**Hand-over note, bottle cage loader and unloader**

I visited a winery that stores bottles lying in wire cages. Two people fill and empty the cages by hand, which is slow and hurts backs. They want one machine that does both jobs. Four other cellars have asked for the same, and we expect to sell 20 a year.

**The work**
- Bottles: 0.75 l, 76 mm across, 300 mm tall, 30 mm neck, up to 1.5 kg full.
- They arrive and leave standing, touching each other, 970 mm above the floor.
- Cages: 1,182 mm wide, 1,040 mm front to back, 900 mm deep, open on top, on two skids 860 mm apart. A full one weighs up to 1,100 kg. They enter at one side and leave at the other.
- Each layer has four rows of ten. Neighbouring rows face opposite ways with their necks interleaved, and each layer lies half a bottle spacing beside the last.
- Output: 3,000 bottles an hour, loading or unloading, two shifts a day.

**The site**
- Floor space 4.0 m across the cages' entrances by 4.5 m; clear height 3.3 m.
- At most 1,600 kg without cage and bottles.
- 400 V three-phase, air at 6 bar. The floor is hosed down and there is broken glass.

**Safety**
- People walk on all sides. Distances to ISO 13855; the cage entrances to IEC 62046.
- If power fails, nothing may drop. If air fails, bottles stay held for at least 5 s.

**Money and making**
- Selling price no higher than 160,000 euros.
- We build machines from tube, plate and sheet. Neither our mill nor our router takes work of 1.5 m or longer. The long grinder does, but removes 0.5 mm at most.

# The design

**What the cage dictates**

The cage sets most of this machine. Four rows of 300 mm bottles need 1,200 mm end to end and the cage has 1,040, so the necks must overlap. A neck of 30 mm has to lie between two bodies, so I space the bottles at 114 mm: the gap is 114 - 76 = 38 mm, which leaves 4 mm on each side of a neck. Ten bottles then take 9 x 114 + 76 = 1,102 mm. On the line they stand at 76 mm. So the head must change its spacing from 76 to 114 mm, tip bottles through 90 degrees, turn half a turn for the opposite rows, and shift sideways by 57 mm.

Fingers have no room beside the glass once the necks lie between the bodies. I grip from above by suction, with two 40 mm bellows cups per bottle. At -60 kPa they hold 2 x 1,257 mm² x 0.06 = 150 N against a weight of 15 N. Standing bottles hang by friction, though: 17 N in a lift ramp asks for 0.11, which has to be tested on wet glass.

**Ten or twenty at a time**

I add up the worst trip: 1.14 m of lift to the cage's floor and back at the 0.4 m/s that ISO 13855 leaves the lift, 2 x (1.14 / 0.4 + 0.27) = 6.2 s; 0.41 m down to the slats and up, 2.6 s; 0.9 m of travel each way, 2.4 s; tilting twice, 3 s; turning and returning, 4 s; gripping and letting go, 1.5 s. That is 20 s, or 16 s when no turn is needed, so 18 s on average. Ten bottles a trip give 2,000 an hour and fail. Twenty give 4,000. The head gets two ranks of ten, 500 mm apart over the cage. They close by 100 mm each to meet two slat lanes 300 mm apart.

Twenty bottles weigh 30 kg; I rate the head for 40 kg.

**A column under a low ceiling**

A bridge gantry with a vertical ram is the obvious layout. But the structure over the head cannot start below about 2,620 mm if the head is to clear the cage's rim, and a ram would rise another 1.14 m above that, to 3.76 m. The hall has 3.3 m. So the whole arm goes up and down on a mast, and the travel runs under the arm. The mast ends at 2,995 mm.

The arm is 160 x 200 x 4 mm tube, 2,078 mm long. At full reach, the centre of 174 kg hangs up to 1.7 m from its root: 2.9 kN m, plus about 0.8 for the arm with its rails and fittings. Over a section modulus of about 166,000 mm³ that is 22 MPa. At the trolley the arm sags a little under 1 mm, so stiffness chooses the section.

About the lift rails the moment is near 3.9 kN m with the head's centre forward. Four size 35 blocks, 670 mm apart in height, take about 2.9 kN each.

The mast has two 200 x 150 x 4 mm uprights with a 72 mm gap for the hoisting chain. Rails need flat seats over 2 m, and our mill is too short. I therefore weld and straighten the mast and arm first, stitch on 10 mm bars pressed true within 0.3 mm, grind off 0.5 mm and drill. The mast stays a separate weldment, bolted in and shimmed plumb, so the bay frame's welding errors don't reach the rails.

**Three axes by motor, seven by air**

The price decides this split. Of the arm's and head's axes, only lift, travel and turn get motors. Stagger, both ranks, both tilts and both pitches need two positions each, so they are air cylinders with end switches.

*Lift.* The moving mass is 163 + 44 + 48 + 42 + 40 = 337 kg by estimate, so 3,310 N. A 4 kW worm gearmotor on a triplex chain gives 26.5 x 10 x 0.87 / 0.064 = 3,600 N continuously, only 9% above a load that must still be weighed. The ramps ask for 337 x 11.3 = 3,810 N, within its peak of 5,400. A ball screw would stand in glass dust and cost more. The motor has a spring brake, and a 2,500 N spring brake closes on each rail whenever its air is vented, so a stopped carriage doesn't rely on the chain.

*Travel.* 174 kg at 3 m/s² needs 520 N; a 750 W servo and a 30 mm toothed belt give 550 N continuously and 1,650 in a ramp.

*Turn.* Here bearings matter more than torque. With bottles lying and both ranks forward, 147 kg hangs 139 mm off the axis and 655 mm below the reducer's top. The weight gives 200 N m, or 230 in a lift ramp, and stopping at 3.3 m/s² adds 317: about 550 N m. I choose a hollow cycloidal reducer rated for 980 N m, and hoses run down its middle.

*Tilt.* A 50 mm cylinder pulls 990 N on an 80 mm lever: 79 N m. A rank with 20 kg of bottles needs about 67 N m, and 77 when the lift ramps at 1.5 m/s². That fixes the ramp.

*Pitch.* Ten stations ride on one rail and are joined by lazy tongs, so one cylinder spaces them all. A cylinder for each moving station would add weight to the end of the arm. The sixth station is fixed, so the row gathers toward its middle. A stop screw sets the closed spacing to the actual bottles.

The head hangs on two 30 mm shafts and can float up 40 mm. If it meets glass it lifts, and an eye stops the lift. From 0.4 m/s that takes 53 mm at 1.5 m/s², so it must near glass more slowly; how slowly has to be worked out.

**Making twenty a year**

We cast and mould nothing ourselves. The frame is sawn S235 tube, welded and painted, with rivet nuts where a 2 or 3 mm wall is too thin for a thread. Most head pieces are 6061 aluminium, cut, milled or turned from plate and bar, because every kilogram there loads lift, travel and turn. Conveyor sheets and tong links are laser-cut 304 stainless, for the water. Guides, bearings, cylinders, chains, drives and mesh guards are bought.

**Cages in, people out**

Cages ride on two roller chains. The drive pulls 70 N m / 0.043 m = 1,630 N; at a friction of 0.1, a full cage asks for 1,080 N.

For a stop in 0.35 s and 30 mm curtains, ISO 13855 asks for 1,600 x 0.35 + 8 x 16 = 688 mm. The cage chains' ends come about 120 mm out past the posts, where wings of 700 mm would leave only 580, so mesh wings hold the curtains 820 mm out. At each cage entrance two crossed beams, at 18.5 degrees to the curtain, mute it for a cage. The safety relay does this alone; the controller only enables it. The front curtain is never muted.

At the slats' ends the shafts go in through slots 30 mm high, wide enough for fingers. A stainless plate covers what the bearing leaves open of each slot; at the idle end it can be slid out after the bearing.

**Cables, assembly, service**

Cables and hoses go up one energy chain beside the mast and, but for the travel motor's cable, through the arm and a second chain to the trolley. The fieldbus cable and both air hoses go on down the turn's hollow axis. We weld the frame, lower in the mast, bolt on the cage tracks, then fit lift, conveyors, travel and head. The stations are built on a bench first. Chain and belt have screw tensioners, and the rear pane is split so that the low half comes off alone.

**Against the brief**

- Output of 3,000 an hour: 3,600 on the slowest trip by my sum, with 4 s a trip left for changing cages; to be tested.
- Bottles and cage pattern: met at 1.5 kg, if wet glass grips, for all but the tenth bottle of a nested layer, which is to be tested. It lies 6 mm beside its cups and 5 mm low, and uses about 10 of the bellows' 15 mm.
- Slats at 970 mm: met.
- Full cage of 1,100 kg: the chain drive has pull in hand at 0.1 friction; to be tested.
- Space: met, about 3.75 x 4.03 m of 4.0 x 4.5, and 2,995 mm high of 3,300.
- Mass: planned at 1,200 kg. My tally of the pieces is nearer 1,390 kg. Both are under 1,600; to be weighed.
- Supply of 400 V and 6 bar: met.
- Water and glass: covers over the lift chain, an IP54 cabinet and sealed guides; to be tested. IP54 stops splashes, not a jet, so the cabinet must be shielded or made IPX5.
- ISO 13855: laid out for it, if every stop takes no more than 0.35 s, which must be measured. At the cage chains' ends 820 - 120 = 700 mm are left, 12 more than the 688. Tensioning can slide the idle end 20 mm further out: missed by 8, so the wings must grow by 10 mm. For the head's travel there are 132 mm in hand. With the rows open, lying bottles sweep 793 mm about the turn's axis. The arm's front travel stop holds that axis 840 mm behind the posts' outer faces; 200 mm further forward they would swing 153 mm out past the posts. From 0.8 m/s the lift on its own ramp would need 0.8 / 1.5 = 0.53 s, so its full speed is 0.4 m/s: 0.4 / 1.5 = 0.27 s leaves 0.08 s for curtain, relay, controller and inverter, which must be measured too. The lift motor's own fan then cools it less; whether it still stands two shifts is to be tested. An arm over the front curtain, whose top is near 1.8 m, would come too close, so fixed mesh closes the way above it up to 2.4 m. Over a guard of that height ISO 13857 asks for 300 mm, and the posts stand 820 mm back. Whoever goes in must stoop under it. Nothing closes the way over the cage entrances' curtains: missed. They need the same mesh. The wings' own mesh is only 1.87 m high. Over a guard of 1.8 m ISO 13857 asks for up to 800 mm, and beside the front posts lying bottles come within about 360 mm of that mesh: missed. It must rise to 2.4 m too. The bottles' tunnel keeps an arm 850 mm off the head, but its mouth is 392 mm wide where ISO 13857 counts on 120: missed. It needs a plate with a slot for each lane.
- IEC 62046: laid out for it; muting to be proved on site.
- Power failure: motor and rail brakes close by spring, check valves lock the tilts, and the cups stay on the hall's air, which a stop doesn't vent; to be tested. If the compressor stops too, the receiver lasts about 8 s and then the bottles drop: missed for a longer failure. A battery supply must keep controls and drives running until the controller has set the bottles down, and a larger receiver must feed brakes and cylinders as well as cups. Both must outlast a stop on the way; their sizes have to be worked out, within the 1,600 kg. The model below still lacks this, the changes to cabinet, wings, mesh and tunnel named above, and the tilt cylinders and slack-chain switch named further down, and I won't release it for building until all are in.
- Air failure, 5 s: twenty ejectors use 6 l/s, and 20 l falling by 2.4 bar lasts 8 s. How much vacuum they still draw as the pressure falls is to be tested. Setting the bottles down in that time needs the rail brakes still open, and they use line air until the larger receiver feeds them; to be tested.
- Price: not costed; it has to be, against the 160,000 euros, before release. Cylinders for seven axes, the worm drive and ground pads instead of hired long milling serve it.

There are four more weak spots, all open. The tilt has only 2 N m in hand at the full rating, which friction and lost pressure use up: missed. A 63 mm cylinder, with 1,680 x 0.08 = 134 N m, must replace it. A stop at the travel drive's peak puts about 1,140 N m on the turn, above its 980 though within its momentary 1,960; the supplier must confirm both. Play in the tongs adds up toward the end stations; how much must be worked out against the 4 mm beside a neck. Nothing senses a lift chain that parts in motion: missed. A switch that feels it go slack must vent the rail brakes; where it has to sit to feel a break in either run is to be worked out, and how far the carriage falls before they bite has to be tested.

design.py (build123d, millimetres) builds the pieces and their assembly, and ends with product, the parts list, where each made piece names the folder of its shop programs. Part 1 of 7:

FILE: design.py
"""Column robot that lays wine bottles into wire cages and takes them out again.

A chain lifts a cantilever arm on a mast. Under the arm a trolley carries a stagger slide, a turn unit and a floating head.
The head has two ranks of ten vacuum stations; each rank slides, tilts and changes its pitch by lazy tongs.
x runs along the ranks, y from the cage's front to the mast, z up from the floor.
"""
import math
from collections import defaultdict, namedtuple
from contextlib import contextmanager

from build123d import *


UP, DOWN, RIGHT, LEFT, BACK, FRONT = (0, 0, 1), (0, 0, -1), (1, 0, 0), (-1, 0, 0), (0, 1, 0), (0, -1, 0)
SIDES = (-1, 1)
CENTRE = [(0, 0)]
CUT = Mode.SUBTRACT


def row(count, pitch, middle=0):
    return [middle + (k - (count - 1) / 2) * pitch for k in range(count)]


def corners(along, across, middle=(0, 0)):
    return [(x, y) for x in row(2, along, middle[0]) for y in row(2, across, middle[1])]


def ring(count, circle, start=0, middle=(0, 0)):
    turns = [math.radians(start + 360 * k / count) for k in range(count)]
    return [(middle[0] + circle / 2 * math.cos(t), middle[1] + circle / 2 * math.sin(t)) for t in turns]


# ---- Standard sizes
CLEAR = {4: 4.5, 5: 5.5, 6: 6.6, 8: 9, 10: 11, 12: 13.5}  # ISO 273
COARSE = {4: 0.7, 5: 0.8, 6: 1, 8: 1.25, 10: 1.5, 12: 1.75, 16: 2}
RIVET_NUTS, RIVET_NECK = {4: (6, 11), 5: (7, 13), 6: (9, 15), 8: (11, 18)}, 3  # outside and length as set; the neck grips the wall
NUT_HOLE = {d: outside for d, (outside, _) in RIVET_NUTS.items()}
SUNK_HEAD = 2.24  # ISO 10642, times the thread
G18, G18_PITCH, G18_STUD = 9.73, 0.907, 5  # ISO 228 G1/8
FINE, ROD_THREAD, ROD_PITCH = 1.5, 10, 1.25  # ISO 6432 noses and rods
NOSE_L, NOSE_NUT_T, ROD_NECK, ROD_NUT_T, END_CAP, PISTON_T = 22, 7, 6, 5, 25, 10
OUT_SWITCH = -END_CAP - 14
Guide = namedtuple("Guide", "rail_w rail_h screw sunk pitch height width length along across thread flange")
GUIDE_15 = Guide(15, 15, 4, 5, 60, 24, 47, 61, 30, 38, 5, 9)  # ISO 12090-1 rails with flange blocks
GUIDE_20 = Guide(20, 17.5, 5, 8.5, 60, 30, 63, 77, 40, 53, 6, 11)
GUIDE_25 = Guide(23, 22, 6, 9, 60, 36, 70, 84, 45, 57, 8, 14)
GUIDE_35 = Guide(34, 29, 8, 12, 80, 48, 100, 112, 62, 82, 10, 18)
RAIL_END, RAIL_HOLE = 20, {4: 4.5, 5: 6, 6: 7, 8: 9}  # the rails' holes, by their screws
Air = namedtuple("Air", "bore barrel nose rod stroke body")
Flanged = namedtuple("Flanged", "bore square holes screw boss height collar")
UCF205, FY40, FLANGE_T = Flanged(25, 95, 70, 10, 68, 27, 37), Flanged(40, 130, 101.5, 12, 98, 38, 52), 12
Ball = namedtuple("Ball", "bore outside width inner")
B6004, B6005 = Ball(20, 42, 12, 27), Ball(25, 47, 12, 32)
Section = namedtuple("Section", "w h wall")
BUFFER_D, BUFFER_H, BUFFER_OUT, LUG_T, TAB_T = 40, 30, 65, 20, 6
JACK_T, JACK_RISE = 12, 8
SHOULDER_D, LONG_SHOULDER, SHORT_SHOULDER, FLAP_SHOULDER = 8, 20, 5, 16  # ISO 7379; each is 0.5 or more longer than what turns on it
LEAD_IN, WASHER_T, THIN_WASHER_T, THICK_WASHER_T, SLIP, CUT_PLAY = 0.5, 2, 1.6, 2.5, 0.1, 0.5
WASHERS = {"Washer M6": (12, 6.4, THIN_WASHER_T), "Washer M8": (16, 8.4, THIN_WASHER_T), "Washer M10": (20, 10.5, WASHER_T), "Washer M12": (24, 13, THICK_WASHER_T),  # ISO 7089
           "Large washer M6": (18, 6.4, THIN_WASHER_T), "Large washer M8": (24, 8.4, WASHER_T), "Large washer M10": (30, 10.5, THICK_WASHER_T)}  # ISO 7093
SHAFT_GRIP, SEAT_GRIP = 0.01, 0.02  # ISO 286 k5 and N7

# ---- Bottle and cage
BOTTLE_D, BOTTLE_H, NECK_D, NESTING = 76, 300, 29, 57  # each layer lies half a pitch beside the last
CAGE_W, CAGE_D, CAGE_FLOOR, CAGE_RIM, MESH = 1182, 1040, 400, 1298, 57
CAGE_INSIDE, RIM_D, RIM_OUT, SKID_L, SKID_W = CAGE_W - 11, 12, 4, CAGE_W - 40, 40
CAGE_WIRES = (663, 758, 857, 1052, 1150, 1248)
CAGE_BASE_RODS, CAGE_GATE_RODS = (394, 415, 466, 518), (531, 552, 905, 918, 940)
CAGE_RANKS = ((20, BACK), (518, FRONT), (520, BACK), (1018, FRONT))
TENTH_RISE, TENTH_LEAN = 42.3, 2.3
CAGE_BASE_POSTS = (-570, -398, -256, -142, 0, 142, 256, 398, 570)
LATCH_X, LATCH_Z = 430, (795, 1187)
CAGE_CLIPS = ((-258, 921), (258, 921), (-430, 534), (28, 534), (430, 534))
CAGE_HINGES = [(s * 565, z) for s in SIDES for z in (555, 900, 1270)]

# ---- Bay
BEAM, LIGHT_BEAM, RAIL, HEADER = Section(80, 80, 3), Section(80, 80, 2), Section(50, 50, 2), Section(40, 40, 3)
BAY_W, SILL_Z, TOP_Z, FOOT_T = 1520, 60, 2450, 20
POST_X, SILL_MID = (BAY_W + BEAM.w) / 2, SILL_Z + BEAM.h / 2
FRONT_Y, MID_Y, REAR_Y = -560, 1120, 2490
LONG_BAY, SHORT_BAY = MID_Y - FRONT_Y - BEAM.w, REAR_Y - MID_Y - BEAM.w
LONG_Y, SHORT_Y = (FRONT_Y + MID_Y) / 2, (MID_Y + REAR_Y) / 2
BAY_D = REAR_Y - FRONT_Y + BEAM.w
POST_L, POST_Z = TOP_Z - SILL_Z, (TOP_Z + SILL_Z) / 2
LONG_HOLES, SHORT_HOLES = row(5, 380), row(4, 380)
LOW_RAIL_Z, MID_RAIL_Z, WAIST_Z, HIGH_RAIL_Z, TOP_RAIL_Z = 1325, 1605, 1675, 2190, 2425
HEADER_Z, TIE_Z, SKIN_T, PANEL_T, PANE_T, PANE_LAP, TRANSOM_HOLES = 2095, 2495, 1, 1.5, 5, 20, 22
WINDOW_TOP, PANEL_FOOT = HIGH_RAIL_Z - TRANSOM_HOLES, HIGH_RAIL_Z + TRANSOM_HOLES
FASCIA_Z, APRON_Z = (2135, 2410), 780
# Mesh wings set the light curtains out from the front and from both ways of the cages, as ISO 13855 asks for a stop in 0.35 s
MESH_Z, MESH_H, MESH_REACH, MESH_OFFSET, MESH_T, MESH_FRAME, MESH_POST, MESH_LUG_T = 1025, 1690, 820, 19, 20, 30, 40, 4
TOP_MESH_Z, TOP_MESH_W, TOP_MESH_HOLES = (1755, 2400), 1580, [(0, s * v) for s in SIDES for v in (826, 896)]  # it closes the way over the front curtain
TOP_MESH_SEATS = [(s * (POST_X + MESH_OFFSET), v) for s in SIDES for _, v in TOP_MESH_HOLES if v > 0]
MESH_LUGS, MESH_ACROSS, CURTAIN_L, STOP_STATION_HOLES = [(0, v) for v in row(3, 550)], 14, 1550, [(0, -72), (0, 72)]
WAY_POST, WAY_Y, WAY_POST_Z = Section(80, 40, 2), -70, (SILL_Z + BEAM.h, WAIST_Z - RAIL.h / 2)
# In each way of the cages two muting beams cross just inside the curtain; they are bands of light, level with the cage's floor and its two rods
MUTE_Z, MUTE_REACH, MUTE_ARM_W, MUTE_FOOT_L, MUTE_FOOT_T, MUTE_HEAD_H, MUTE_LAMP_D = 405, 200, 30, 66, 4, 80, 36
MUTE_ARM_HOLES, MUTE_FOOT_HOLES = [(x, 0) for x in row(2, 20)], [(x, 0) for x in row(2, 52)]
Optic = namedtuple("Optic", "w d rise")
MUTE_SENSOR, MUTE_REFLECTOR = Optic(24, 32, 26), Optic(40, 8, 16)
MUTE_SPAN = MID_Y + MESH_ACROSS - WAY_Y + 2 * MESH_OFFSET - TAB_T - MUTE_SENSOR.rise - MUTE_REFLECTOR.rise
MUTE_ANGLE = math.degrees(math.atan(2 * MUTE_REACH / MUTE_SPAN))
REAR_PANES, PANE_END = {"Rear pane": (1725, 1450), "Low rear pane": (570, 850)}, 55  # middles and heights; parted behind the conveyor
COVER_X, COVER_D, COVER_HOLES = 715, 76, ring(2, 54, 150)
GROMMET_X, CONDUIT_X = (-620, -535, 620), (545, 580)
EYE_X, EYE_DROP, EYE_THREAD = 70, 40, 18
SENSOR_HOLES, REFLECTOR_X = [(-18, 0), (18, 0)], 160
STIFFENER_Z, STIFFENER_T, STIFFENER_HOLES = 1735, 10, [(u, 0) for u in row(8, 160)]
PANE_BLOCK_Z, PANE_BLOCK_T, MULLION_Y, MULLION_CLIP_Z, POST_CLIP_Z, CLIP_PLATE_T = 2285, 12, 1700, 1505, 1370, 3

# ---- Rim rails, their brackets and the rim clamp
BRACKET_Z, BRACKET_T, BRACKET_REACH, RIM_RAIL_X, RAIL_CAP_T = 1350, 10, 94, 630, 4
BRACKET_FOOT_W, BRACKET_FOOT_H, BRACKET_FOOT_T, BRACKET_BOLTS = 70, 90, 8, corners(44, 56)
RAIL_LUG_L, RAIL_BOLT_X, RAIL_BOLTS = 86, -25, [(0, y) for y in row(2, 44)]
RAIL_LUG_Y = RAIL_LUG_L / 2 - BRACKET_REACH
RAIL_SLOT_W, RAIL_SHIFT = 11, (-5, 15)  # each rail is set to the cage's side, so far inward and outward
RAIL_SPACER_D, RAIL_SPACER_H, SLIDE_BLOCK_W, SLIDE_BLOCK_T, CLAMP_PAD_W, CLAMP_PAD_T, LEVER_STUD, LEVER_TURNS = 20, 33, 80, 15, 50, 12, 80, (0, 40)
SLIDE_ARM_L, SLIDE_ARM_Z = 187, BRACKET_Z + RAIL_SPACER_H + SLIDE_BLOCK_T
SHELF_L, SHELF_Z, SENSOR_FOOT_H, SHELF_HOLES = 84, 1338, 22, [(x, 0) for x in row(2, 36)]
CLAMP_X, CLAMP_Y, CLAMP_Z, CLAMP_TURN = -570, 1063, 1352, 45
CLAMP_BORE, CLAMP_H, CLAMP_STROKE, CLAMP_SQUARE, CLAMP_PITCH, CLAMP_CAP, CLAMP_PORT = 40, 80, 35, 54, 38, 10, 45  # ISO 21287
CLAMP_HOLES = corners(CLAMP_PITCH, CLAMP_PITCH)
ANGLE_X, ANGLE_W, ANGLE_H, ANGLE_TIP, ANGLE_R, ANGLE_SLOT, ANGLE_BOLTS = -564, 86, 80, -38, 8, (31, 66), (44, 62)  # the clamp's angle bracket, from its top down
ANGLE_WEB = MID_Y - CLAMP_Y - TAB_T / 2
CLAMP_GAP, VEE_DEPTH, CLAMP_FOOT_W = 25, 8, 20  # the vee seats on the cage's rim with 10 of the stroke to spare
CLAMP_OFFSET, VEE_Z = CLAMP_Y - CAGE_D - RIM_OUT, CAGE_RIM + RIM_D / math.sqrt(2) + CLAMP_GAP
RIM_RAIL_D, RIM_RAIL_WALL, RIM_RAIL_L = 42.4, 2.6, MID_Y - FRONT_Y - 2 * (BRACKET_REACH + RAIL_CAP_T)
RAIL_SLEEVE_D, RAIL_SLEEVE_WALL, RAIL_SLEEVE_L, RAIL_SLEEVE_Y = 48.3, 2.9, 250, -60

# ---- Mast and lift
UPRIGHT, MAST_GAP, MAST_FACE, MAST_L, MAST_PLATE_T = Section(200, 150, 4), 72, 1900, 2820, 5
MAST_X, MAST_Y, MAST_BACK = MAST_GAP / 2 + UPRIGHT.w, MAST_FACE + UPRIGHT.h / 2, MAST_FACE + UPRIGHT.h
# The mast is a weldment of its own. Its foot is bolted to two seats on the sills, and its ears to the tie, over shims that set it plumb
MAST_FOOT_L, MAST_FOOT_W, MAST_FOOT_T, MAST_SEAT_W, MAST_SEAT_T, MAST_BOLT_X, MAST_BOLT_Y = 2 * MAST_X + 18, 230, 15, 50, 15, row(4, 136), row(2, 190)
MAST_EAR_L, MAST_EAR_H, MAST_EAR_T, MAST_EAR_BACK, MAST_SHIM_T, TIE_PAD_T, MAST_EAR_BOLTS = 100, 50, 12, MAST_BACK - 12, 2, 15, [(x, 0) for x in row(2, 44)]
MAST_FOOT_Z, MAST_EAR_X, TIE_FACE = SILL_Z + BEAM.h + MAST_SEAT_T, MAST_X + MAST_EAR_L / 2, MAST_EAR_BACK + MAST_SHIM_T + TIE_PAD_T
MAST_Z = MAST_FOOT_Z + MAST_FOOT_T + MAST_L / 2
MAST_COVER_W, MAST_COVER_H, MAST_COVER_Z, COVER_POST_D, COVER_POST_L, MAST_COVER_HOLES = 330, 600, 475, 16, 50, corners(500, MAST_GAP + UPRIGHT.w)
CHAIN_COVER_W, CHAIN_COVER_L, CHAIN_COVER_Z = 100, 2280, 1320  # it ends under the tie
BATTEN_W, BATTEN_T, BATTENS = 30, 20, [(0, v) for v in row(5, 550)]  # they tie the uprights together behind the chain
# Mast and arm are welded and straightened first; their pads are then stitched on, clamped to a straightedge, and pressed true within 0.3.
# Each pair is ground in one plane, and its holes follow. They are too long for the mill, so the stock is the most that the grinder takes
PAD_BAR, PAD_STOCK, LIFT_PAD_W, TRAVEL_PAD_W = 10, 0.5, 50, 40
PAD_T = PAD_BAR - PAD_STOCK
LIFT_RAIL_X, LIFT_RAIL_Z, LIFT_RAIL_L = 185, 1920, 2040
LIFT_RANGE = (-1150, 65)
CARRIAGE_W, CARRIAGE_H, CARRIAGE_T, CARRIAGE_Z, LIFT_BLOCK_SPAN = 510, 800, 15, 2455, 670
SEAT_DEPTH, SEAT_X, SEAT_ENDS = 0.4, 130, (-270, 135)  # the blocks' seats are ground into its back after welding
CARRIAGE_Y = MAST_FACE - PAD_T - GUIDE_35.height + SEAT_DEPTH
RIB_X, RIB_T, RIB_H = 100, 12, 45  # two ribs on its back lead the arm's moment to the lower blocks
BRAKE_AT, BRAKE_L, BRAKE_HOLES = 200, 110, corners(38, 38)  # a spring brake on each rail
LIMIT_OUT = 28  # the limit switches look at the ends of a rib
CLAMP_PLATE_T = 12
ANCHOR_W, ANCHOR_H, ANCHOR_T, ANCHOR_Z, ANCHOR_HOLES = 110, 80, 24, 2120, corners(82, 50)
LIFT_PITCH, LIFT_TEETH, LIFT_R, LIFT_CHAIN_H, CHAIN_WAY = 19.05, 21, 64, 16, 64  # ISO 606 12B-3
LIFT_CENTRES = 110 * LIFT_PITCH
SHAFT_Y, SHAFT_Z = CARRIAGE_Y + ANCHOR_T + LIFT_CHAIN_H / 2 + LIFT_R, 2360
IDLER_Z, AXLE_D, AXLE_L = SHAFT_Z - LIFT_CENTRES, 30, 550
WHEEL_HUB, AXLE_COLLAR, AXLE_COLLAR_W = 66, 45, 16  # shims fill what the welded mast leaves beside the idler; DIN 705 A collars
SHAFT_D, BEARING_PAD_T, TAKE_UP_T, TENSION_AT = FY40.bore, 15, 20, 12
SHAFT_WAY, AXLE_WAY = 54, 50  # room for the key and for tensioning
WORM_OUT, WORM_CENTRES, WORM_DROP, WORM_SLEEVE = 122, 90, 130, 205
MOTOR_FLANGE, MOTOR_SPIGOT, MOTOR_HOLES = 250, 180, ring(4, 215, 45)  # IEC 112 B5
PAD_FACE_X = MAST_X + BEARING_PAD_T
SHAFT_ENDS = (-PAD_FACE_X - 50, PAD_FACE_X + WORM_SLEEVE)
Key = namedtuple("Key", "x length w h sunk")
KEYS = {"Sprocket key": Key(0, 56, 12, 8, 5), "Gearbox key": Key(PAD_FACE_X + WORM_OUT, 80, 12, 8, 5)}  # DIN 6885 A
ENERGY_X, ENERGY_Z, ENERGY_W, ENERGY_H, ENERGY_R, ENERGY_PITCH, ENERGY_HOLES = -336, 2425, 95, 40, 75, 50, [(-25, 0), (25, 0)]
ENERGY_LOOP = 2 * ENERGY_R + ENERGY_H
Runs = namedtuple("Runs", "moving fixed")
LIFT_RUNS, TRAVEL_RUNS = Runs(14 * ENERGY_PITCH, 2 * ENERGY_PITCH), Runs(6 * ENERGY_PITCH, 9 * ENERGY_PITCH)
MAST_CABLE_Z, CABLE_WAY, LEAD_WAY = (1910, 2580), 50, 25

# ---- Arm, trolley, stagger and turn
ARM, ARM_Z, ARM_TIP = Section(160, 200, 4), 2720, -250
ARM_L, ARM_Y = CARRIAGE_Y - CARRIAGE_T - ARM_TIP, (CARRIAGE_Y - CARRIAGE_T + ARM_TIP) / 2
ARM_UNDER = ARM_Z - ARM.h / 2
HEAD_X, HEAD_Y = NESTING / 2, 590  # the stagger's stroke is even about the cage's middle
TRAVEL_RANGE, TRAVEL_RAIL_X, TRAVEL_RAIL_L, TRAVEL_BLOCK_Y = (-350, 850), 55, 1840, 140  # in front, lying bottles must not swing out past the posts
TRAVEL_Y = HEAD_Y + 150
ARM_WAYS, ARM_WAY_RISE = (TRAVEL_Y + 140, 1680), 40
TROUGH_X, TROUGH_Z, TROUGH_L, TROUGH_W, TROUGH_T, TROUGH_LIP = -138, ARM_UNDER + 14, 800, 116, 3, 30
PLATE_T, TROLLEY_L = 15, 370
TROLLEY_Z = ARM_UNDER - PAD_T - GUIDE_25.height - PLATE_T
CHAIN_POST_X, CHAIN_POST_W, CHAIN_POST_R, CHAIN_POST_REACH, CHAIN_POST_FEET = -212, 60, 8, 114, [(-110, -16), (-110, 16)]
CHAIN_POST_H, STAGGER_VALVE_HOLES = TROUGH_Z + ENERGY_LOOP + TAB_T - TROLLEY_Z - PLATE_T, [(0, -55), (0, 55)]
BELT_X, BELT_Z, BELT_W, BELT_T, BELT_PITCH, PULLEY_TEETH, PULLEY_D, PULLEY_Y = 115, 2710, 30, 4, 8, 32, 80, (-190, 1710)
YOKE_L, YOKE_W, YOKE_H, YOKE_T, YOKE_R, YOKE_SLOT = 110, 150, 68, 8, 10, 16
YOKE_X = ARM.w / 2 + YOKE_H
PLANET_HOLES, PLANET_SPIGOT, PLANET_L = ring(4, 100, 45), 80, 110
SERVO_80_HOLES, SERVO_80_L, SERVO_60_HOLES, SERVO_60_L = ring(4, 90, 45), 155, ring(4, 70, 45), 130  # both with brakes
IDLER_W, IDLER_FLANGE, IDLER_RIM, IDLER_LIP, IDLER_EYE = 38, 88, 3, 7, 36
STUB_D, STUB_COLLAR, STUB_L, STUB_TAP, CIRCLIP_GROOVE, CIRCLIP_W = 26, 13, 42, 24, 19, 1.3  # DIN 471 20
STUB_FLANGE, STUB_FLANGE_T, STUB_SLIDE = 54, 5, 36
TOWER_W, TOWER_L, TOWER_FEET = 60, 130, [(0, -35), (0, 35)]  # eight teeth of each end of the belt lie in the clamp
TOWER_HOLES = [(x, y) for x in row(2, 44) for y in row(4, 34)]
TOWER_H = BELT_Z - PULLEY_D / 2 - TROLLEY_Z - PLATE_T
STAGGER, STAGGER_BLOCKS, STAGGER_RAIL_L = Air(32, 36, 30, 12, NESTING, NESTING + 75), corners(100, 140), 240
STAGGER_Z = TROLLEY_Z - GUIDE_20.height - PLATE_T
STAGGER_NOSE, HOLDER_T, STAGGER_FEET = (-106, -150), 12, row(2, 36)
STAGGER_TAB = STAGGER_NOSE[0] + NOSE_L + ROD_NECK + STAGGER.stroke + ROD_NUT_T - HEAD_X
TURN_SQUARE, TURN_H, TURN_OUT, TURN_NECK, TURN_FLANGE_T, TURN_HOLES = 190, 50, 10, 124, 10, corners(160, 160)
TURN_CASE, TURN_DEPTH, TURN_TABLE, TURN_HOLLOW = 182, 90, 140, 43  # a cycloidal stage of size 27C, whose main bearings carry the head
HUB_FLANGE, HUB_FLANGE_T, HUB_D, HUB_BORE, HUB_TOP_HOLES, HUB_HOLES = 136, 15, 80, 32, ring(8, 110), ring(6, 60)  # the flange mates with that stage's output
HUB_PILOT, HUB_PILOT_H, TURN_BORE, HUB_WAY, HUB_WAY_Z = 40, 4, 60, 30, 42
HOSE_D, HOSE_CLAMP_Y, HOSE_CLAMP_H, HOSE_CLAMP_HOLES = 40, 58, 68, [(-28, 0), (28, 0)]

# ---- Floating head
HEAD_Z, HEAD_T, HEAD_W, HEAD_L = 2102, 12, 430, 580
CROSSHEAD_Z, COLUMN_X, FLOAT_X = 2305, 142, 334
HUB_L = STAGGER_Z - TURN_DEPTH - TURN_OUT - CROSSHEAD_Z - PLATE_T
LM30, BUSHING_SPAN = Ball(30, 45, 64, 38), 170  # two ball bushings in each column
BORE_GROOVE, BORE_GROOVE_W, COLUMN_LIP = 47.5, 1.85, 6  # DIN 472 45
COLUMN_D, COLUMN_BORE, COLUMN_L, COLUMN_HOLES = 70, 40, BUSHING_SPAN + LM30.width + COLUMN_LIP, ring(6, 58, 30)
SLEEVE_D, SLEEVE_FLANGE, SLEEVE_FLANGE_T, SLEEVE_HOLES = 90, 128, 12, ring(4, 110, 45)
SLEEVE_L, SLEEVE_BORE, SLEEVE_ROOM, SLEEVE_ROOF, SLEEVE_NECK = 120, 74, 78, 90, 60
SLEEVE_GRUB_Z = (SLEEVE_ROOF + SLEEVE_L) / 2
FLOAT_SHAFT_L, FLOAT_SHAFT_PLAY, FLOAT_SHAFT_TAP = CROSSHEAD_Z + PLATE_T + SLEEVE_L - HEAD_Z, 0.02, 22  # ISO 286 g6
CAP_D, CAP_T = 45, 8
FLOAT, FLOAT_LUG_T, FLOAT_LUG_HOLES = Air(25, 27, 22, 10, 40, 110), 8, [(-129, -14), (-129, 14)]
RANK_RAIL_X, RANK_RAIL_L = 190, 760
RANK, RANK_X, RANK_RISE, RANK_FEET = Air(25, 27, 22, 10, 100, 170), 248, 23, (-98, -43)
VALVES_Y, VALVE_HOLES = -65, [(-82, 0), (82, 0)]
HOSE_AT, HOSE_HOLES = (-160, 110), [(0, -32), (0, 32)]
FLOAT_EYE_X, TUBE_WAY = 230, (110, 60)

# ---- One rank; y from the bottles' bases, z from their axes
RANK_Y, RANK_Z = {"front": 20, "rear": 520}, 1575
STATIONS, OPEN_PITCH, SHUT_PITCH, FIXED, PUSHED = 10, 2 * NESTING, BOTTLE_D, 5, 7  # the row gathers glass to glass
STATION_X = row(STATIONS, OPEN_PITCH)
FRAME_L, FRAME_W, FRAME_T, FRAME_Y = 530, 100, 20, 320
FRAME_Z = HEAD_Z - GUIDE_20.height - FRAME_T - RANK_Z
LEG_X, LEG_W, LEG_T, LEG_SCREWS, LEG_EYE, LEG_TIES = 250, 70, 20, row(2, 40), 41, (105, 195, 215)
PIVOT_Y, PIVOT_Z = 310, 112
DOG_W, DOG_T, DOG_H, DOG_Y, DOG_HOLES = 30, 20, 40, 358, [(-10, 0), (10, 0)]
TIE_W, TIE_H, FRAME_TIE_Z = 20, 25, 205
MANIFOLD_X, MANIFOLD_T, OUTLETS, MANIFOLD_HOLES = 127, 20, row(5, 31), [(-85, 0), (85, 0)]
TILT_BORE, TILT_STROKE, TILT_SQUARE, TILT_CENTRES = 50, 160, 65, 420  # ISO 15552
TILT_CLEVIS, TILT_BODY, TILT_THREAD, TILT_EYE = 27, 266, 16, 64
CRANK_Y, CRANK_Z = PIVOT_Y - TILT_STROKE / 2, PIVOT_Z + TILT_STROKE / 2
CRANK_T, CRANK_GAP, CLEVIS_GAP, CLEVIS_W = 12, 21.2, 32, 60
GALLOWS_T, GALLOWS_FEET = CLEVIS_GAP - 0.2, (57, 85)
Pin = namedtuple("Pin", "d grip head groove clip clip_t")  # DIN 6799 clips
CLEVIS_PIN, CRANK_PIN = Pin(12, CLEVIS_W + 0.2, 17, 9, 18.5, 1.1), Pin(16, CRANK_GAP + 2 * CRANK_T + 0.2, 21, 12, 23, 1.3)
PIN_PLAY, PIN_HEAD_T, PIN_END, CLIP_PLAY = 0.04, 3, 4.5, 0.05
PIVOT_ARM_T, PIVOT_GAP, PIVOT_HEAD, PIVOT_HEAD_T, PIVOT_PLAY = 20, 3, 31, 6, 0.02
PIVOT_ARM_X, PIVOT_L = LEG_X - LEG_T / 2 - PIVOT_GAP - PIVOT_ARM_T / 2, B6005.width + PIVOT_GAP + PIVOT_ARM_T
BAR_L, BAR_H, BAR_T, BAR_Y, BAR_SCREWS = 1100, 60, 20, 206, row(2, 38)
STATION_W, STATION_T = 62, 12
STATION_Y = BAR_Y - GUIDE_15.height
CUP_BLOCK_W, CUP_BLOCK_T, CUP_BLOCK_L, CUP_BLOCK_Z, CUP_BLOCK_SCREWS = 40, 15, 115, 72, row(2, 24)
CUP_BLOCK_Y, CUP_BLOCK_MID = STATION_Y - STATION_T - CUP_BLOCK_L, CUP_BLOCK_Z + CUP_BLOCK_T / 2
CUPS, CUP_D, CUP_HOLDER_H, GALLERY_D, GALLERY_L = (22, 72), 40, 13, 8.8, 69
WING_L, WING_T, WING_R, WING_Y, WING_DROP, WING_LEG, WING_ANGLE, WING_HOLES = 90, 3, 3, 60, 21.5, 29, 20, [(-25, 0), (25, 0)]
ELBOW_OUT, ELBOW_RISE, SWITCH_SKEW, SWITCH_SEAT = 10, 34, 25, 12
EJECTOR_RISE, EJECTOR_INLET, SILENCER_X = 25, (-13, 8, 45), 24
LINK_HALF, LINK_W, LINK_T, SPACER_D, SPACER_H, THRUST_T = 65, 16, 4, 14, 10, 0.5
LINK_Z = {"Lower": SPACER_H + THRUST_T, "Upper": SPACER_H + LINK_T + 2 * THRUST_T}
SHUT_SCREW_X, SHUT_SCREW_OUT = SHUT_PITCH - SPACER_D / 2 - 3.5, 8  # under the head of ISO 4017 M5
LINK_ANGLE = math.degrees(math.acos(OPEN_PITCH / 2 / LINK_HALF))
TONGS_Y, TONGS_Z = STATION_Y - STATION_T / 2, PIVOT_Z + BAR_H / 2
PITCH, PITCH_Z, PITCH_EYE, PITCH_EYE_W = Air(25, 27, 22, 10, 185, 320), 190, 43, 14  # a 250 barrel with a stop tube
PITCH_TRAVEL = (FIXED - PUSHED) * (OPEN_PITCH - SHUT_PITCH)
PITCH_SWITCHES = (PITCH_TRAVEL - END_CAP - PISTON_T / 2, OUT_SWITCH)  # at the piston, with the tongs shut and open
PITCH_NOSE = -CRANK_GAP / 2 - CRANK_T
PUSH_X = PITCH_NOSE + NOSE_L + ROD_NECK + PITCH.stroke + ROD_NUT_T + PITCH_EYE
PUSH_POST_D, POST_SPIGOT, POST_SPIGOT_L, POST_TAP = 18, 10, 8, 20
PUSH_POST_H = PITCH_Z - PITCH_EYE_W / 2 - WASHER_T - TONGS_Z - SPACER_H

# ---- Bottle conveyor
LANES, SLAT_Z, SLAT_W, SLAT_T, SLAT_PITCH, SLAT_R, HINGE_W, HINGE_H = {"front": 1290, "rear": 1590}, 970, 82.5, 4, 38.1, 66, 42, 9.7  # ISO 4348
HINGE_EYE, SLAT_WHEEL_PLAY = 5, 0.5  # the sprockets run between the hinge's outer eyes, and keep the chain on its track
SLAT_END, LANES_Y = 25 * SLAT_PITCH, sum(LANES.values()) / 2
LANE_W, SIDE_L, SIDE_Z, SIDE_H, SIDE_T, SIDE_R, SIDE_FLANGE, SIDE_FOOT = 86, 1790, 765, 195, 3, 3, 30, 19
FENCE_L, FENCE_H = 1160, 400
INFEED, INFEED_H, INFEED_WINDOW, EAR_H = (567, 995), 350, (235, 320), 470  # fixed guides on both sides, from the flap to the slats' end
TUNNEL_X, TUNNEL_L, TUNNEL_H, TUNNEL_TOP, TUNNEL_T, TUNNEL_R, TUNNEL_SCREWS = 848, 600, 320, 1298, 4, 12, [(875, 450), (975, 450)]
END_COVER_TOPS, END_COVER_SCREWS = {"Idle cover": (68, 45), "Drive cover": (79, 200)}, (-55, 38)
BED_L, BED_W, BED_T, BED_Y, BED_RAIL_H = 1750, 20, 8, 32, 20
LANE_SPACER, LANE_SPACERS, RETURN_D, RETURN_BARS = 20, row(4, 500), 20, row(2, 850)
LANE_SPACER_Z = SLAT_Z - SLAT_T - BED_T - BED_RAIL_H - LANE_SPACER
RETURN_Z = SLAT_Z - 2 * (SLAT_T + SLAT_R) - RETURN_D / 2
ROW_BOTTLES, ROW_REBOUND = 13, 0.2  # the slats stand for the pick, and the row has sprung back off its rubber stop
ROW_LEAD = HEAD_X + STATION_X[FIXED] + (STATIONS - 1 - FIXED) * SHUT_PITCH
STOP_X, STOP_Z, STOP_D, ROW_EYE = 560, 1070, 20, 36
STOP_L = STOP_X - ROW_LEAD - BOTTLE_D / 2 - BUFFER_H
FLAP_Y, FLAP_Z, FLAP_D, FLAP_L, FLAP_BEARING_X, FLAP_COLLAR = -64, 975, 20, 1060, 500, 28
FLAP_ARMS, FLAP_ARM_T, FLAP_SCREWS = row(3, 240, -72), 8, (52, 153)
FLAP_BLOCK_T, FLAP_BLOCK_NECK, FLAP_BLOCK_HOLES = 36, 26, [(-30, -108), (30, -108)]
FLAP_STROKE, FLAP_CYLINDER_X, FLAP_CENTRES, EYE_W, FLAP_BARREL = 40, 50, 210, 15.5, 24
FLAP_PORTS, FLAP_ENDS = (28, 124), row(2, FLAP_STROKE, 75)
BOX_AT, BOX_HOLES = (-320, -50), [(-115, 0), (115, 0)]
LOW_VALVES_AT, LOW_VALVE_HOLES = (-480, -250), [(-68, 0), (68, 0)]
AIR_UNIT_AT, AIR_UNIT_HOLES = (-660, -130), [(-55, 0), (55, 0)]

TRACK, TRACK_L, TRACK_Y = Section(50, 100, 3), 1700, (90, 950)
TRACK_FOOT_W, TRACK_FOOT_L, TRACK_SLOT, TRACK_BOLT_IN, TRACK_BOLT_X = 60, 72, 16, 45, row(2, 30)  # each track is lined up on its slotted feet
CAGE_PITCH, CAGE_CHAIN_H, CAGE_TEETH, CAGE_LINKS, CAGE_R = 15.875, 14, 17, 246, 43  # ISO 606 10B-1
TRACK_END = (CAGE_LINKS - CAGE_TEETH) * CAGE_PITCH / 4
TRACK_TOP, TRACK_RIB, CAGE_ROLLER = SILL_Z + BEAM.h + TRACK.h, 8, 10
CAGE_CHAIN_Z = TRACK_TOP + TRACK_RIB + CAGE_ROLLER / 2
GUIDE_L, GUIDE_H, GUIDE_T, GUIDE_Z, GUIDE_FLARE, GUIDE_ANGLE = 1400, 55, 4, 252, 150, 15  # the skids have 5 of play either way
STOPPER_ROD, STOPPER_Z, CREEP = 25, 300, 110  # the chains creep from the eye to the stoppers
STOPPER_X = (SKID_L + STOPPER_ROD) / 2
CHEEK_T, WHEEL_PIN_AT, GEAR_PIN_AT, CROSS_PIN_D, CROSS_PIN_L = 12, 24, 140, 8, 40
TAKE_UP, CHEEK_ROOT, NUT_STRIP_T = 20, -100, 10
Conveyor = namedtuple("Conveyor", "front back end z strands cheeks")
Cheek = namedtuple("Cheek", "tip low high")
CAGE_CHEEK, SLAT_CHEEK = Cheek(52, -48, 48), Cheek(95, -80, 60)  # the first lies under the skids; the second hides the sprocket
SLATS = Conveyor(LANES["front"] - LANE_W / 2 - SIDE_T, LANES["rear"] + LANE_W / 2 + SIDE_T, SLAT_END, SLAT_Z - SLAT_T - SLAT_R, tuple(LANES.values()),
                 ("Slat idle cheek", "Slat drive cheek"))
CAGES = Conveyor(TRACK_Y[0] - TRACK.w / 2, TRACK_Y[1] + TRACK.w / 2, TRACK_END, CAGE_CHAIN_Z - CAGE_R, TRACK_Y, ("Idle cheek", "Bearing cheek"))

# ---- Cabinet on the frame's left side
CONVEYOR_BEAM_Z = SIDE_Z - BEAM.h / 2
LOW_PANEL_Z = (CONVEYOR_BEAM_Z + SILL_MID) / 2
CABINET_W, CABINET_H, CABINET_D, CABINET_WALL, DOOR_D = 760, 1000, 280, 1.5, 20
CABINET_Y, CABINET_Z = SHORT_Y + sum(SHORT_HOLES[2:]) / 2, (CONVEYOR_BEAM_Z + WAIST_Z) / 2
CABINET_HOLES = corners(SHORT_HOLES[3] - SHORT_HOLES[2], WAIST_Z - CONVEYOR_BEAM_Z)
CHASSIS_Z, CHASSIS_T, CHASSIS_HOLES, EAR, EAR_T = 20, 2, corners(640, 840), 12, 4
GLAND_THREADS, GLAND_Z = {-1: (25, 12, 25, 25, 25) + (12,) * 15, 1: (25,) * 5 + (12,) * 3}, (110, 170, 145)  # below and above, one for each cable
GLANDS = [(x, z) for z in GLAND_Z for x in row(8, 70)]
GLAND_SEATS = [((x, s * CABINET_H / 2, z), s, d) for s, threads in GLAND_THREADS.items() for (x, z), d in zip(GLANDS, threads)]
Device = namedtuple("Device", "w h d spots")
DEVICES = {"Lift inverter": Device(140, 220, 180, [(-225, 220)]), "Servo drive": Device(70, 170, 170, [(-75, 220), (75, 220)]),
           "Controller": Device(160, 100, 80, [(225, 220)]), "Contactor": Device(55, 90, 100, [(-265, -40), (-185, -40)]),
           "Safety relay": Device(90, 100, 115, [(-75, -40)]), "Power supply": Device(65, 125, 125, [(75, -40)]),
           "Electronic fuse": Device(45, 100, 110, [(225, -40)]), "Branch breaker": Device(54, 90, 75, [(x, -260) for x in row(3, 60, 225)]),
           "Circuit breaker": Device(72, 90, 75, [(-225, -260)]), "Conveyor inverter": Device(72, 145, 130, [(-75, -260), (75, -260)])}
FILTERS, FILTER_WAY, EARTH_AT = {"Filter fan": (200, -330), "Outlet filter": (-200, 370)}, 125, (-358, -200)
DOOR_SPOTS = {"Touch panel": (120, 300), "Stop button": (120, 120), "Main switch": (-225, 120)}


# ======== Features
def at(x, y, z, way=UP, along=None):
    """A place whose z points the given way; seen from there its x runs to the right, unless it is named."""
    sideways = {RIGHT: BACK, LEFT: FRONT, BACK: LEFT}.get(way, RIGHT)
    return Plane((x, y, z), x_dir=along or sideways, z_dir=way).location


def pad(w, h, z0, z1, spots=CENTRE, r=0, mode=Mode.ADD):
    with BuildSketch(Plane.XY.offset(z0)) as outline:
        with Locations(*spots):
            RectangleRounded(w, h, r) if r else Rectangle(w, h)
    extrude(outline.sketch, z1 - z0, mode=mode)


def boss(d, z0, z1, spots=CENTRE, mode=Mode.ADD):
    with BuildSketch(Plane.XY.offset(z0)) as outline:
        with Locations(*spots):
            Circle(d / 2)
    extrude(outline.sketch, z1 - z0, mode=mode)


def hexagon(flats, z0, z1, mode=Mode.ADD):
    with BuildSketch(Plane.XY.offset(z0)) as outline:
        RegularPolygon(flats / 2, 6, major_radius=False)
    extrude(outline.sketch, z1 - z0, mode=mode)


def studs(d, way, points, length):
    with Locations(*[at(*p, way) for p in points]):
        Cylinder(d / 2, length, align=(Align.CENTER, Align.CENTER, Align.MIN))


def side_holes(d, face, points, depth, sink=0):
    """Holes in the face that looks the given way, countersunk at 90 degrees to the diameter sink."""
    inward = (Align.CENTER, Align.CENTER, Align.MAX)
    with Locations(*[at(*p, face) for p in points]):
        Cylinder(d / 2, depth, align=inward, mode=CUT)
        if sink:
            Cone(d / 2, sink / 2, (sink - d) / 2, align=inward, mode=CUT)


def holes(d, spots, top, depth=None, sink=0):
    """Holes from the height top down to z = 0, or to their depth."""
    side_holes(d, UP, [(x, y, top) for x, y in spots], depth or top, sink)


def sunk_holes(screw, spots, top):
    holes(CLEAR[screw], spots, top, sink=SUNK_HEAD * screw)


def long_holes(width, centres, spots, top):
    """Slots along x, from the height top down to z = 0."""
    with BuildSketch() as outline:
        with Locations(*spots):
            SlotCenterToCenter(centres, width)
    extrude(outline.sketch, top, mode=CUT)


def plate(points, thickness, r):
    with BuildSketch() as outline:
        Polygon(*points, align=None)
        fillet(outline.vertices(), r)
    extrude(outline.sketch, thickness, dir=UP)


def turned(points):
    """A body of revolution about z from (radius, z) corners."""
    with BuildSketch(Plane.XZ) as profile:
        Polygon(*points, align=None)
    revolve(profile.sketch, Axis.Z)


def box_tube(section, length):
    """EN 10219 hollow section along z, about its middle."""
    w, h, wall = section
    with BuildSketch() as outline:
        RectangleRounded(w, h, 2 * wall)
        RectangleRounded(w - 2 * wall, h - 2 * wall, wall, mode=CUT)
    extrude(outline.sketch, length / 2, both=True)


def wall_holes(d, section, face, places, across=0):
    """Holes through one wall of a hollow section, at these places along it."""
    x, y = (face[0] * section.w / 2, across) if face[0] else (across, face[1] * section.h / 2)
    side_holes(d, face, [(x, y, z) for z in places], section.wall)


def vent(section):
    wall_holes(CLEAR[6], section, FRONT, [0])


def folded(midline, thickness, radius, length):
    """Sheet bent along x, from the (y, z) corners of its middle plane."""
    with BuildSketch(Plane.YZ) as section:
        with BuildLine():
            FilletPolyline(*midline, radius=radius + thickness / 2)
        trace(line_width=thickness)
    extrude(section.sketch, length / 2, both=True)


def rail_holes(guide, length):
    return row(round((length - 2 * RAIL_END) / guide.pitch) + 1, guide.pitch)


def block_holes(guide, spots, along_x=False):
    pattern = (guide.along, guide.across) if along_x else (guide.across, guide.along)
    return [hole for spot in spots for hole in corners(*pattern, spot)]


def shifted(spots, x, y):
    return [(u + x, v + y) for u, v in spots]


# ======== Bay
def mesh_holes(section, face, middle, across=0):
    wall_holes(NUT_HOLE[6], section, face, [MESH_Z + v - middle for _, v in MESH_LUGS], across)


def bracket_holes():
    for u, v in BRACKET_BOLTS:
        wall_holes(NUT_HOLE[8], BEAM, LEFT, [BRACKET_Z + v - POST_Z], u)


def make_front_post():
    with BuildPart() as post:
        box_tube(BEAM, POST_L)
        bracket_holes()
        for face in (FRONT, BACK):
            wall_holes(NUT_HOLE[6], BEAM, face, [z - POST_Z for z in FASCIA_Z])
            mesh_holes(BEAM, face, POST_Z)
    return post.part


def make_rear_post():
    with BuildPart() as post:
        box_tube(BEAM, POST_L)
        wall_holes(NUT_HOLE[6], BEAM, BACK, [z + dz - POST_Z for z, h in REAR_PANES.values() for dz in row(3, h / 2 - PANE_END)])
        for face in (LEFT, RIGHT):
            wall_holes(NUT_HOLE[6], BEAM, face, [PANE_BLOCK_Z - POST_Z])
    return post.part


def plain_tube(section, length):
    with BuildPart() as tube:
        box_tube(section, length)
        vent(section)
    return tube.part


def drilled_tube(section, length, places, faces=(LEFT,)):
    with BuildPart() as tube:
        box_tube(section, length)
        for face in faces:
            wall_holes(NUT_HOLE[6], section, face, places)
    return tube.part


def make_mid_post():
    with BuildPart() as post:
        box_tube(BEAM, POST_L)
        bracket_holes()
        for s in SIDES:
            mesh_holes(BEAM, RIGHT, POST_Z, s * MESH_ACROSS)
            wall_holes(NUT_HOLE[6], BEAM, (0, s, 0), [POST_CLIP_Z - POST_Z])
    return post.part


WAY_POST_L, WAY_POST_MID = WAY_POST_Z[1] - WAY_POST_Z[0], sum(WAY_POST_Z) / 2


def make_way_post():
    with BuildPart() as post:
        box_tube(WAY_POST, WAY_POST_L)
        for face in (LEFT, RIGHT, FRONT):
            mesh_holes(WAY_POST, face, WAY_POST_MID)
    return post.part


def make_top_beam():
    return plain_tube(LIGHT_BEAM, BAY_D)


def make_cross_beam():
    return plain_tube(LIGHT_BEAM, BAY_W)


def make_mast_sill():
    return plain_tube(BEAM, BAY_W)


def make_long_sill():
    with BuildPart() as sill:
        box_tube(BEAM, LONG_BAY)
        for x in TRACK_BOLT_X:
            wall_holes(NUT_HOLE[8], BEAM, BACK, [y - s * (TRACK.w / 2 + TRACK_BOLT_IN) - LONG_Y for s, y in zip(SIDES, TRACK_Y)], x)
        vent(BEAM)
    return sill.part


def make_mast_tie():
    return plain_tube(RAIL, BAY_W)


def make_cage_track():
    return plain_tube(TRACK, TRACK_L)


TRACK_BOLTS = [(TRACK_BOLT_IN, x) for x in TRACK_BOLT_X]


def make_track_foot():
    with BuildPart() as foot:
        pad(TRACK_FOOT_L, TRACK_FOOT_W, 0, BRACKET_T, [(TRACK_FOOT_L / 2, 0)], r=3)
        long_holes(CLEAR[10], TRACK_SLOT, TRACK_BOLTS, BRACKET_T)
    return foot.part


def make_track_rib():
    """The chain's rollers run on it, and its plates pass on either side."""
    with BuildPart() as rib:
        pad(TRACK_L, TRACK_RIB, 0, TRACK_RIB)
    return rib.part


def make_side_beam():
    return drilled_tube(BEAM, SHORT_BAY, SHORT_HOLES, (LEFT, RIGHT))


def make_short_rail():
    return drilled_tube(RAIL, SHORT_BAY, SHORT_HOLES)


def make_long_rail():
    return drilled_tube(RAIL, LONG_BAY, LONG_HOLES)


def make_conveyor_beam():
    with BuildPart() as beam:
        add(make_side_beam())
        wall_holes(NUT_HOLE[6], BEAM, BACK, [y - SHORT_Y + s * (LANE_W / 2 + SIDE_FOOT) for y in LANES.values() for s in SIDES])
    return beam.part


def make_transom():
    with BuildPart() as beam:
        box_tube(LIGHT_BEAM, SHORT_BAY)
        for s in SIDES:
            wall_holes(NUT_HOLE[6], LIGHT_BEAM, LEFT, SHORT_HOLES, s * TRANSOM_HOLES)
    return beam.part


def make_rear_beam():
    """The top beam at the back is the duct for the lift motor's leads."""
    with BuildPart() as beam:
        box_tube(LIGHT_BEAM, BAY_W)
        wall_holes(LEAD_WAY, LIGHT_BEAM, LEFT, (-COVER_X, COVER_X) + GROMMET_X + CONDUIT_X)
        wall_holes(LEAD_WAY, LIGHT_BEAM, BACK, GROMMET_X[:2])
        for u, v in COVER_HOLES:
            wall_holes(NUT_HOLE[5], LIGHT_BEAM, LEFT, [s * COVER_X + u for s in SIDES], v)
    return beam.part


def make_header():
    with BuildPart() as beam:
        box_tube(HEADER, BAY_W)
        wall_holes(NUT_HOLE[4], HEADER, FRONT, [x + u for x in (0, REFLECTOR_X) for u, _ in SENSOR_HOLES])
        wall_holes(NUT_HOLE[6], HEADER, RIGHT, (-EYE_X, EYE_X))
    return beam.part


def make_foot_plate():
    with BuildPart() as foot:
        pad(BEAM.w + 16, BEAM.h + 16, 0, FOOT_T, r=8)
        holes(16, CENTRE, FOOT_T)
    return foot.part


def make_bracket_foot():
    with BuildPart() as foot:
        pad(BRACKET_FOOT_W, BRACKET_FOOT_H, 0, BRACKET_FOOT_T, r=4)
        holes(CLEAR[8], BRACKET_BOLTS, BRACKET_FOOT_T)
    return foot.part


def make_bracket_cheek():
    """The foot of a right bracket; it reaches toward the cage along -x."""
    edge, low, top = BRACKET_FOOT_W / 2, -BRACKET_FOOT_H / 2, SLIDE_ARM_Z + BRACKET_T + 5 - BRACKET_Z
    with BuildPart() as cheek:
        plate([(edge, low), (edge, top), (-BRACKET_REACH, top), (-BRACKET_REACH, SHELF_Z - 5 - BRACKET_Z), (-edge, low)], BRACKET_FOOT_T, 4)
        holes(CLEAR[8], BRACKET_BOLTS, BRACKET_FOOT_T)
    return cheek.part

def rail_slots(side):
    """In a bracket's arm; x runs from its foot into the bay, and -y toward the cage."""
    reach = BAY_W / 2 - BRACKET_FOOT_T - RIM_RAIL_X - side * RAIL_BOLT_X
    long_holes(RAIL_SLOT_W, RAIL_SHIFT[1] - RAIL_SHIFT[0], shifted(RAIL_BOLTS, reach - sum(RAIL_SHIFT) / 2, RAIL_LUG_Y), BRACKET_T)


def make_post_bracket():
    with BuildPart() as bracket:
        plate([(0, 20), (0, -32), (60, RAIL_CAP_T - BRACKET_REACH), (120, RAIL_CAP_T - BRACKET_REACH), (120, 20)], BRACKET_T, 3)
        rail_slots(-1)
    return bracket.part


def make_slide_arm():
    with BuildPart() as arm:
        pad(SLIDE_ARM_L, RAIL_LUG_L, 0, BRACKET_T, [(SLIDE_ARM_L / 2, RAIL_LUG_Y)], r=3)
        rail_slots(1)
    return arm.part


def make_sensor_shelf():
    with BuildPart() as shelf:
        pad(SHELF_L, RAIL_LUG_L / 2, 0, BRACKET_T, r=3)
        holes(CLEAR[5], SHELF_HOLES, BRACKET_T)
    return shelf.part


def make_slide_block():
    with BuildPart() as block:
        pad(SLIDE_BLOCK_W, RAIL_LUG_L, 0, SLIDE_BLOCK_T)
        holes(CLEAR[8], RAIL_BOLTS, SLIDE_BLOCK_T)
    return block.part


def make_clamp_pad():
    with BuildPart() as clamp:
        pad(CLAMP_PAD_W, RAIL_LUG_L - 10, 0, CLAMP_PAD_T)
        holes(CLEAR[8], RAIL_BOLTS, CLAMP_PAD_T)
    return clamp.part


def make_rail_spacer():
    return washer(RAIL_SPACER_D, CLEAR[8], RAIL_SPACER_H)


def make_rail_lug():
    """From the rail's axis at its cap."""
    with BuildPart() as lug:
        plate([(RAIL_BOLT_X - 15, 0), (16, 0), (16, RAIL_LUG_L), (RAIL_BOLT_X - 15, RAIL_LUG_L)], BRACKET_T, 3)
        holes(8, shifted(RAIL_BOLTS, RAIL_BOLT_X, RAIL_LUG_L / 2), BRACKET_T)
    return lug.part


def make_clamp_arm():
    """It stands on edge under the post bracket, and hangs down behind the clamp's angle."""
    middle, low = ANGLE_X + BAY_W / 2 - BRACKET_FOOT_T, CLAMP_Z - ANGLE_H - BRACKET_Z
    with BuildPart() as arm:
        plate([(0, 0), (0, -30), (100, -30), (130, low), (middle + ANGLE_W / 2, low), (middle + ANGLE_W / 2, 0)], BRACKET_T, 3)
        holes(8, [(middle, CLAMP_Z - drop - BRACKET_Z) for drop in ANGLE_BOLTS], BRACKET_T)
    return arm.part


def make_clamp_bracket():
    """The cylinder stands on z = 0; the slot in the web sets its height over the rim."""
    axis = (ANGLE_X - CLAMP_X, 0)
    with BuildPart() as angle:
        folded([(ANGLE_TIP, TAB_T / 2), (ANGLE_WEB, TAB_T / 2), (ANGLE_WEB, ANGLE_H)], TAB_T, ANGLE_R, ANGLE_W)
        holes(22, [axis], TAB_T)
        holes(CLEAR[6], ring(4, math.hypot(CLAMP_PITCH, CLAMP_PITCH), 0, axis), TAB_T)
        with BuildSketch(Plane.XZ.offset(-ANGLE_WEB)):
            with Locations((0, sum(ANGLE_SLOT) / 2)):
                SlotCenterToCenter(ANGLE_SLOT[1] - ANGLE_SLOT[0], CLEAR[8], rotation=90)
        extrude(amount=TAB_T, both=True, mode=CUT)
    return angle.part


def make_clamp_foot():
    """From the root of its vee, which draws the rim into line."""
    with BuildPart() as foot:
        plate([(-13, VEE_DEPTH), (-13, -VEE_DEPTH), (-VEE_DEPTH, -VEE_DEPTH), (0, 0), (VEE_DEPTH, -VEE_DEPTH), (30, -VEE_DEPTH), (30, VEE_DEPTH)], CLAMP_FOOT_W, 2)
        side_holes(ROD_THREAD, BACK, [(CLAMP_OFFSET, VEE_DEPTH, CLAMP_FOOT_W / 2)], 2 * VEE_DEPTH)
    return foot.part


def make_rim_rail():
    with BuildPart() as rail:
        boss(RIM_RAIL_D, -RIM_RAIL_L / 2, RIM_RAIL_L / 2)
        holes(RIM_RAIL_D - 2 * RIM_RAIL_WALL, CENTRE, RIM_RAIL_L / 2, RIM_RAIL_L)
    return rail.part


def make_rail_cap():
    with BuildPart() as cap:
        boss(RIM_RAIL_D - 2, 0, RAIL_CAP_T)
    return cap.part


def make_rail_sleeve():
    return washer(RAIL_SLEEVE_D, RAIL_SLEEVE_D - 2 * RAIL_SLEEVE_WALL, RAIL_SLEEVE_L)


Sheet = namedtuple("Sheet", "w h t spots")
LOW_WINDOW_Y, LOW_WINDOW_Z = SHORT_Y + sum(SHORT_HOLES[:2]) / 2, (WAIST_Z + LOW_RAIL_Z) / 2
WINDOW_APRON = [(u, CONVEYOR_BEAM_Z - (WINDOW_TOP + LOW_RAIL_Z) / 2) for u in SHORT_HOLES[2:]]
GUARDS = {
    "Left panel": Sheet(BAY_D - 2 * BEAM.w, TOP_RAIL_Z - WAIST_Z + 2 * PANE_LAP, SKIN_T,
                        [(y + dy - (FRONT_Y + REAR_Y) / 2, v) for y, places in ((LONG_Y, LONG_HOLES), (SHORT_Y, SHORT_HOLES))
                         for dy in places for v in row(2, TOP_RAIL_Z - WAIST_Z)]),
    "Right panel": Sheet(SHORT_BAY - 10, TOP_RAIL_Z - PANEL_FOOT + 2 * PANE_LAP, SKIN_T, [(u, v) for u in SHORT_HOLES for v in row(2, TOP_RAIL_Z - PANEL_FOOT)]),
    "Low panel": Sheet(SHORT_BAY - 110, CONVEYOR_BEAM_Z - SILL_MID + 2 * PANE_LAP, SKIN_T, corners(2 * SHORT_HOLES[-1], CONVEYOR_BEAM_Z - SILL_MID)),
    "Fascia": Sheet(2 * (POST_X + PANE_LAP), FASCIA_Z[1] - FASCIA_Z[0] + 70, PANEL_T, corners(2 * POST_X, FASCIA_Z[1] - FASCIA_Z[0])),
    "Side window": Sheet(SHORT_BAY - 10, WINDOW_TOP - LOW_RAIL_Z + 2 * PANE_LAP, PANE_T,
                         [(u, z - (WINDOW_TOP + LOW_RAIL_Z) / 2) for u in SHORT_HOLES for z in (LOW_RAIL_Z, MID_RAIL_Z, WINDOW_TOP)] + WINDOW_APRON),
    "Front window": Sheet(LONG_BAY - 10, TOP_RAIL_Z - WAIST_Z + 2 * PANE_LAP, PANE_T, [(u, v) for u in LONG_HOLES for v in row(2, TOP_RAIL_Z - WAIST_Z)]),
    "Low window": Sheet(520, WAIST_Z - LOW_RAIL_Z + 2 * PANE_LAP, PANE_T, corners(SHORT_HOLES[1] - SHORT_HOLES[0], WAIST_Z - LOW_RAIL_Z)),
    **{name: Sheet(2 * (POST_X + PANE_LAP), h, PANE_T, [(s * POST_X, v) for s in SIDES for v in row(3, h / 2 - PANE_END)]) for name, (_, h) in REAR_PANES.items()},
}


def guard(sheet):
    with BuildPart() as panel:
        pad(sheet.w, sheet.h, 0, sheet.t, r=4)
        holes(7, sheet.spots, sheet.t)
    return panel.part


def make_left_panel():
    with BuildPart() as panel:
        add(guard(GUARDS["Left panel"]))
        holes(CLEAR[5], shifted(STIFFENER_HOLES, SHORT_Y - (FRONT_Y + REAR_Y) / 2, STIFFENER_Z - (TOP_RAIL_Z + WAIST_Z) / 2), SKIN_T)
    return panel.part


def make_panel_stiffener():
    with BuildPart() as bar:
        pad(SHORT_BAY - 100, 20, 0, STIFFENER_T)
        holes(5, STIFFENER_HOLES, STIFFENER_T)
    return bar.part


MULLION_L, MULLION_Z = MID_RAIL_Z - LOW_RAIL_Z - RAIL.h, (MID_RAIL_Z + LOW_RAIL_Z) / 2


def make_mullion():
    return drilled_tube(RAIL, MULLION_L, [MULLION_CLIP_Z - MULLION_Z], (FRONT,))


def make_clip_plate():
    with BuildPart() as clip:
        pad(44, 36, 0, CLIP_PLATE_T, r=3)
        holes(CLEAR[6], CENTRE, CLIP_PLATE_T)
    return clip.part


def make_right_panel():
    return guard(GUARDS["Right panel"])


def make_low_panel():
    """Its notch passes over the mast's sills."""
    sheet = GUARDS["Low panel"]
    with BuildPart() as panel:
        add(guard(sheet))
        pad(630, 130, 0, sheet.t, [(0, -sheet.h / 2)], r=4, mode=CUT)
    return panel.part


def make_fascia():
    return guard(GUARDS["Fascia"])


def make_side_window():
    """Its apron comes down round the conveyor's end."""
    sheet, middle = GUARDS["Side window"], (WINDOW_TOP + LOW_RAIL_Z) / 2
    edge, top, foot, apron, lintel = sheet.w / 2, sheet.h / 2, WINDOW_APRON[0][1] - PANE_LAP, APRON_Z - middle, SLAT_Z + 14 - middle
    near, far = SLATS.front - 6 - SHORT_Y, SLATS.back + 6 - SHORT_Y
    with BuildPart() as pane:
        plate([(-edge, apron), (near, apron), (near, lintel), (far, lintel), (far, apron), (far + SIDE_FLANGE, apron), (far + SIDE_FLANGE, foot),
               (edge, foot), (edge, top), (-edge, top)], sheet.t, 4)
        holes(7, sheet.spots, sheet.t)
    return pane.part


def make_front_window():
    return guard(GUARDS["Front window"])


def make_low_window():
    """It reaches to the cabinet, and comes down on both sides of the bottles' tunnel."""
    sheet = GUARDS["Low window"]
    edge, top, apron, end = sheet.w / 2, sheet.h / 2, APRON_Z - LOW_WINDOW_Z, LOW_WINDOW_Y - CABINET_Y + CABINET_W / 2 + 5
    near, far = LOW_WINDOW_Y - SLATS.front + 28, LOW_WINDOW_Y - SLATS.back - 28
    with BuildPart() as pane:
        plate([(edge, top), (end, top), (end, apron), (far, apron), (far, -top), (near, -top), (near, apron), (edge, apron)], sheet.t, 4)
        holes(7, sheet.spots, sheet.t)
    return pane.part


def make_rear_pane():
    return guard(GUARDS["Rear pane"])


def make_low_rear_pane():
    return guard(GUARDS["Low rear pane"])


def make_duct_cover():
    with BuildPart() as cover:
        boss(COVER_D, 0, PANEL_T)
        holes(CLEAR[5], COVER_HOLES, PANEL_T)
    return cover.part
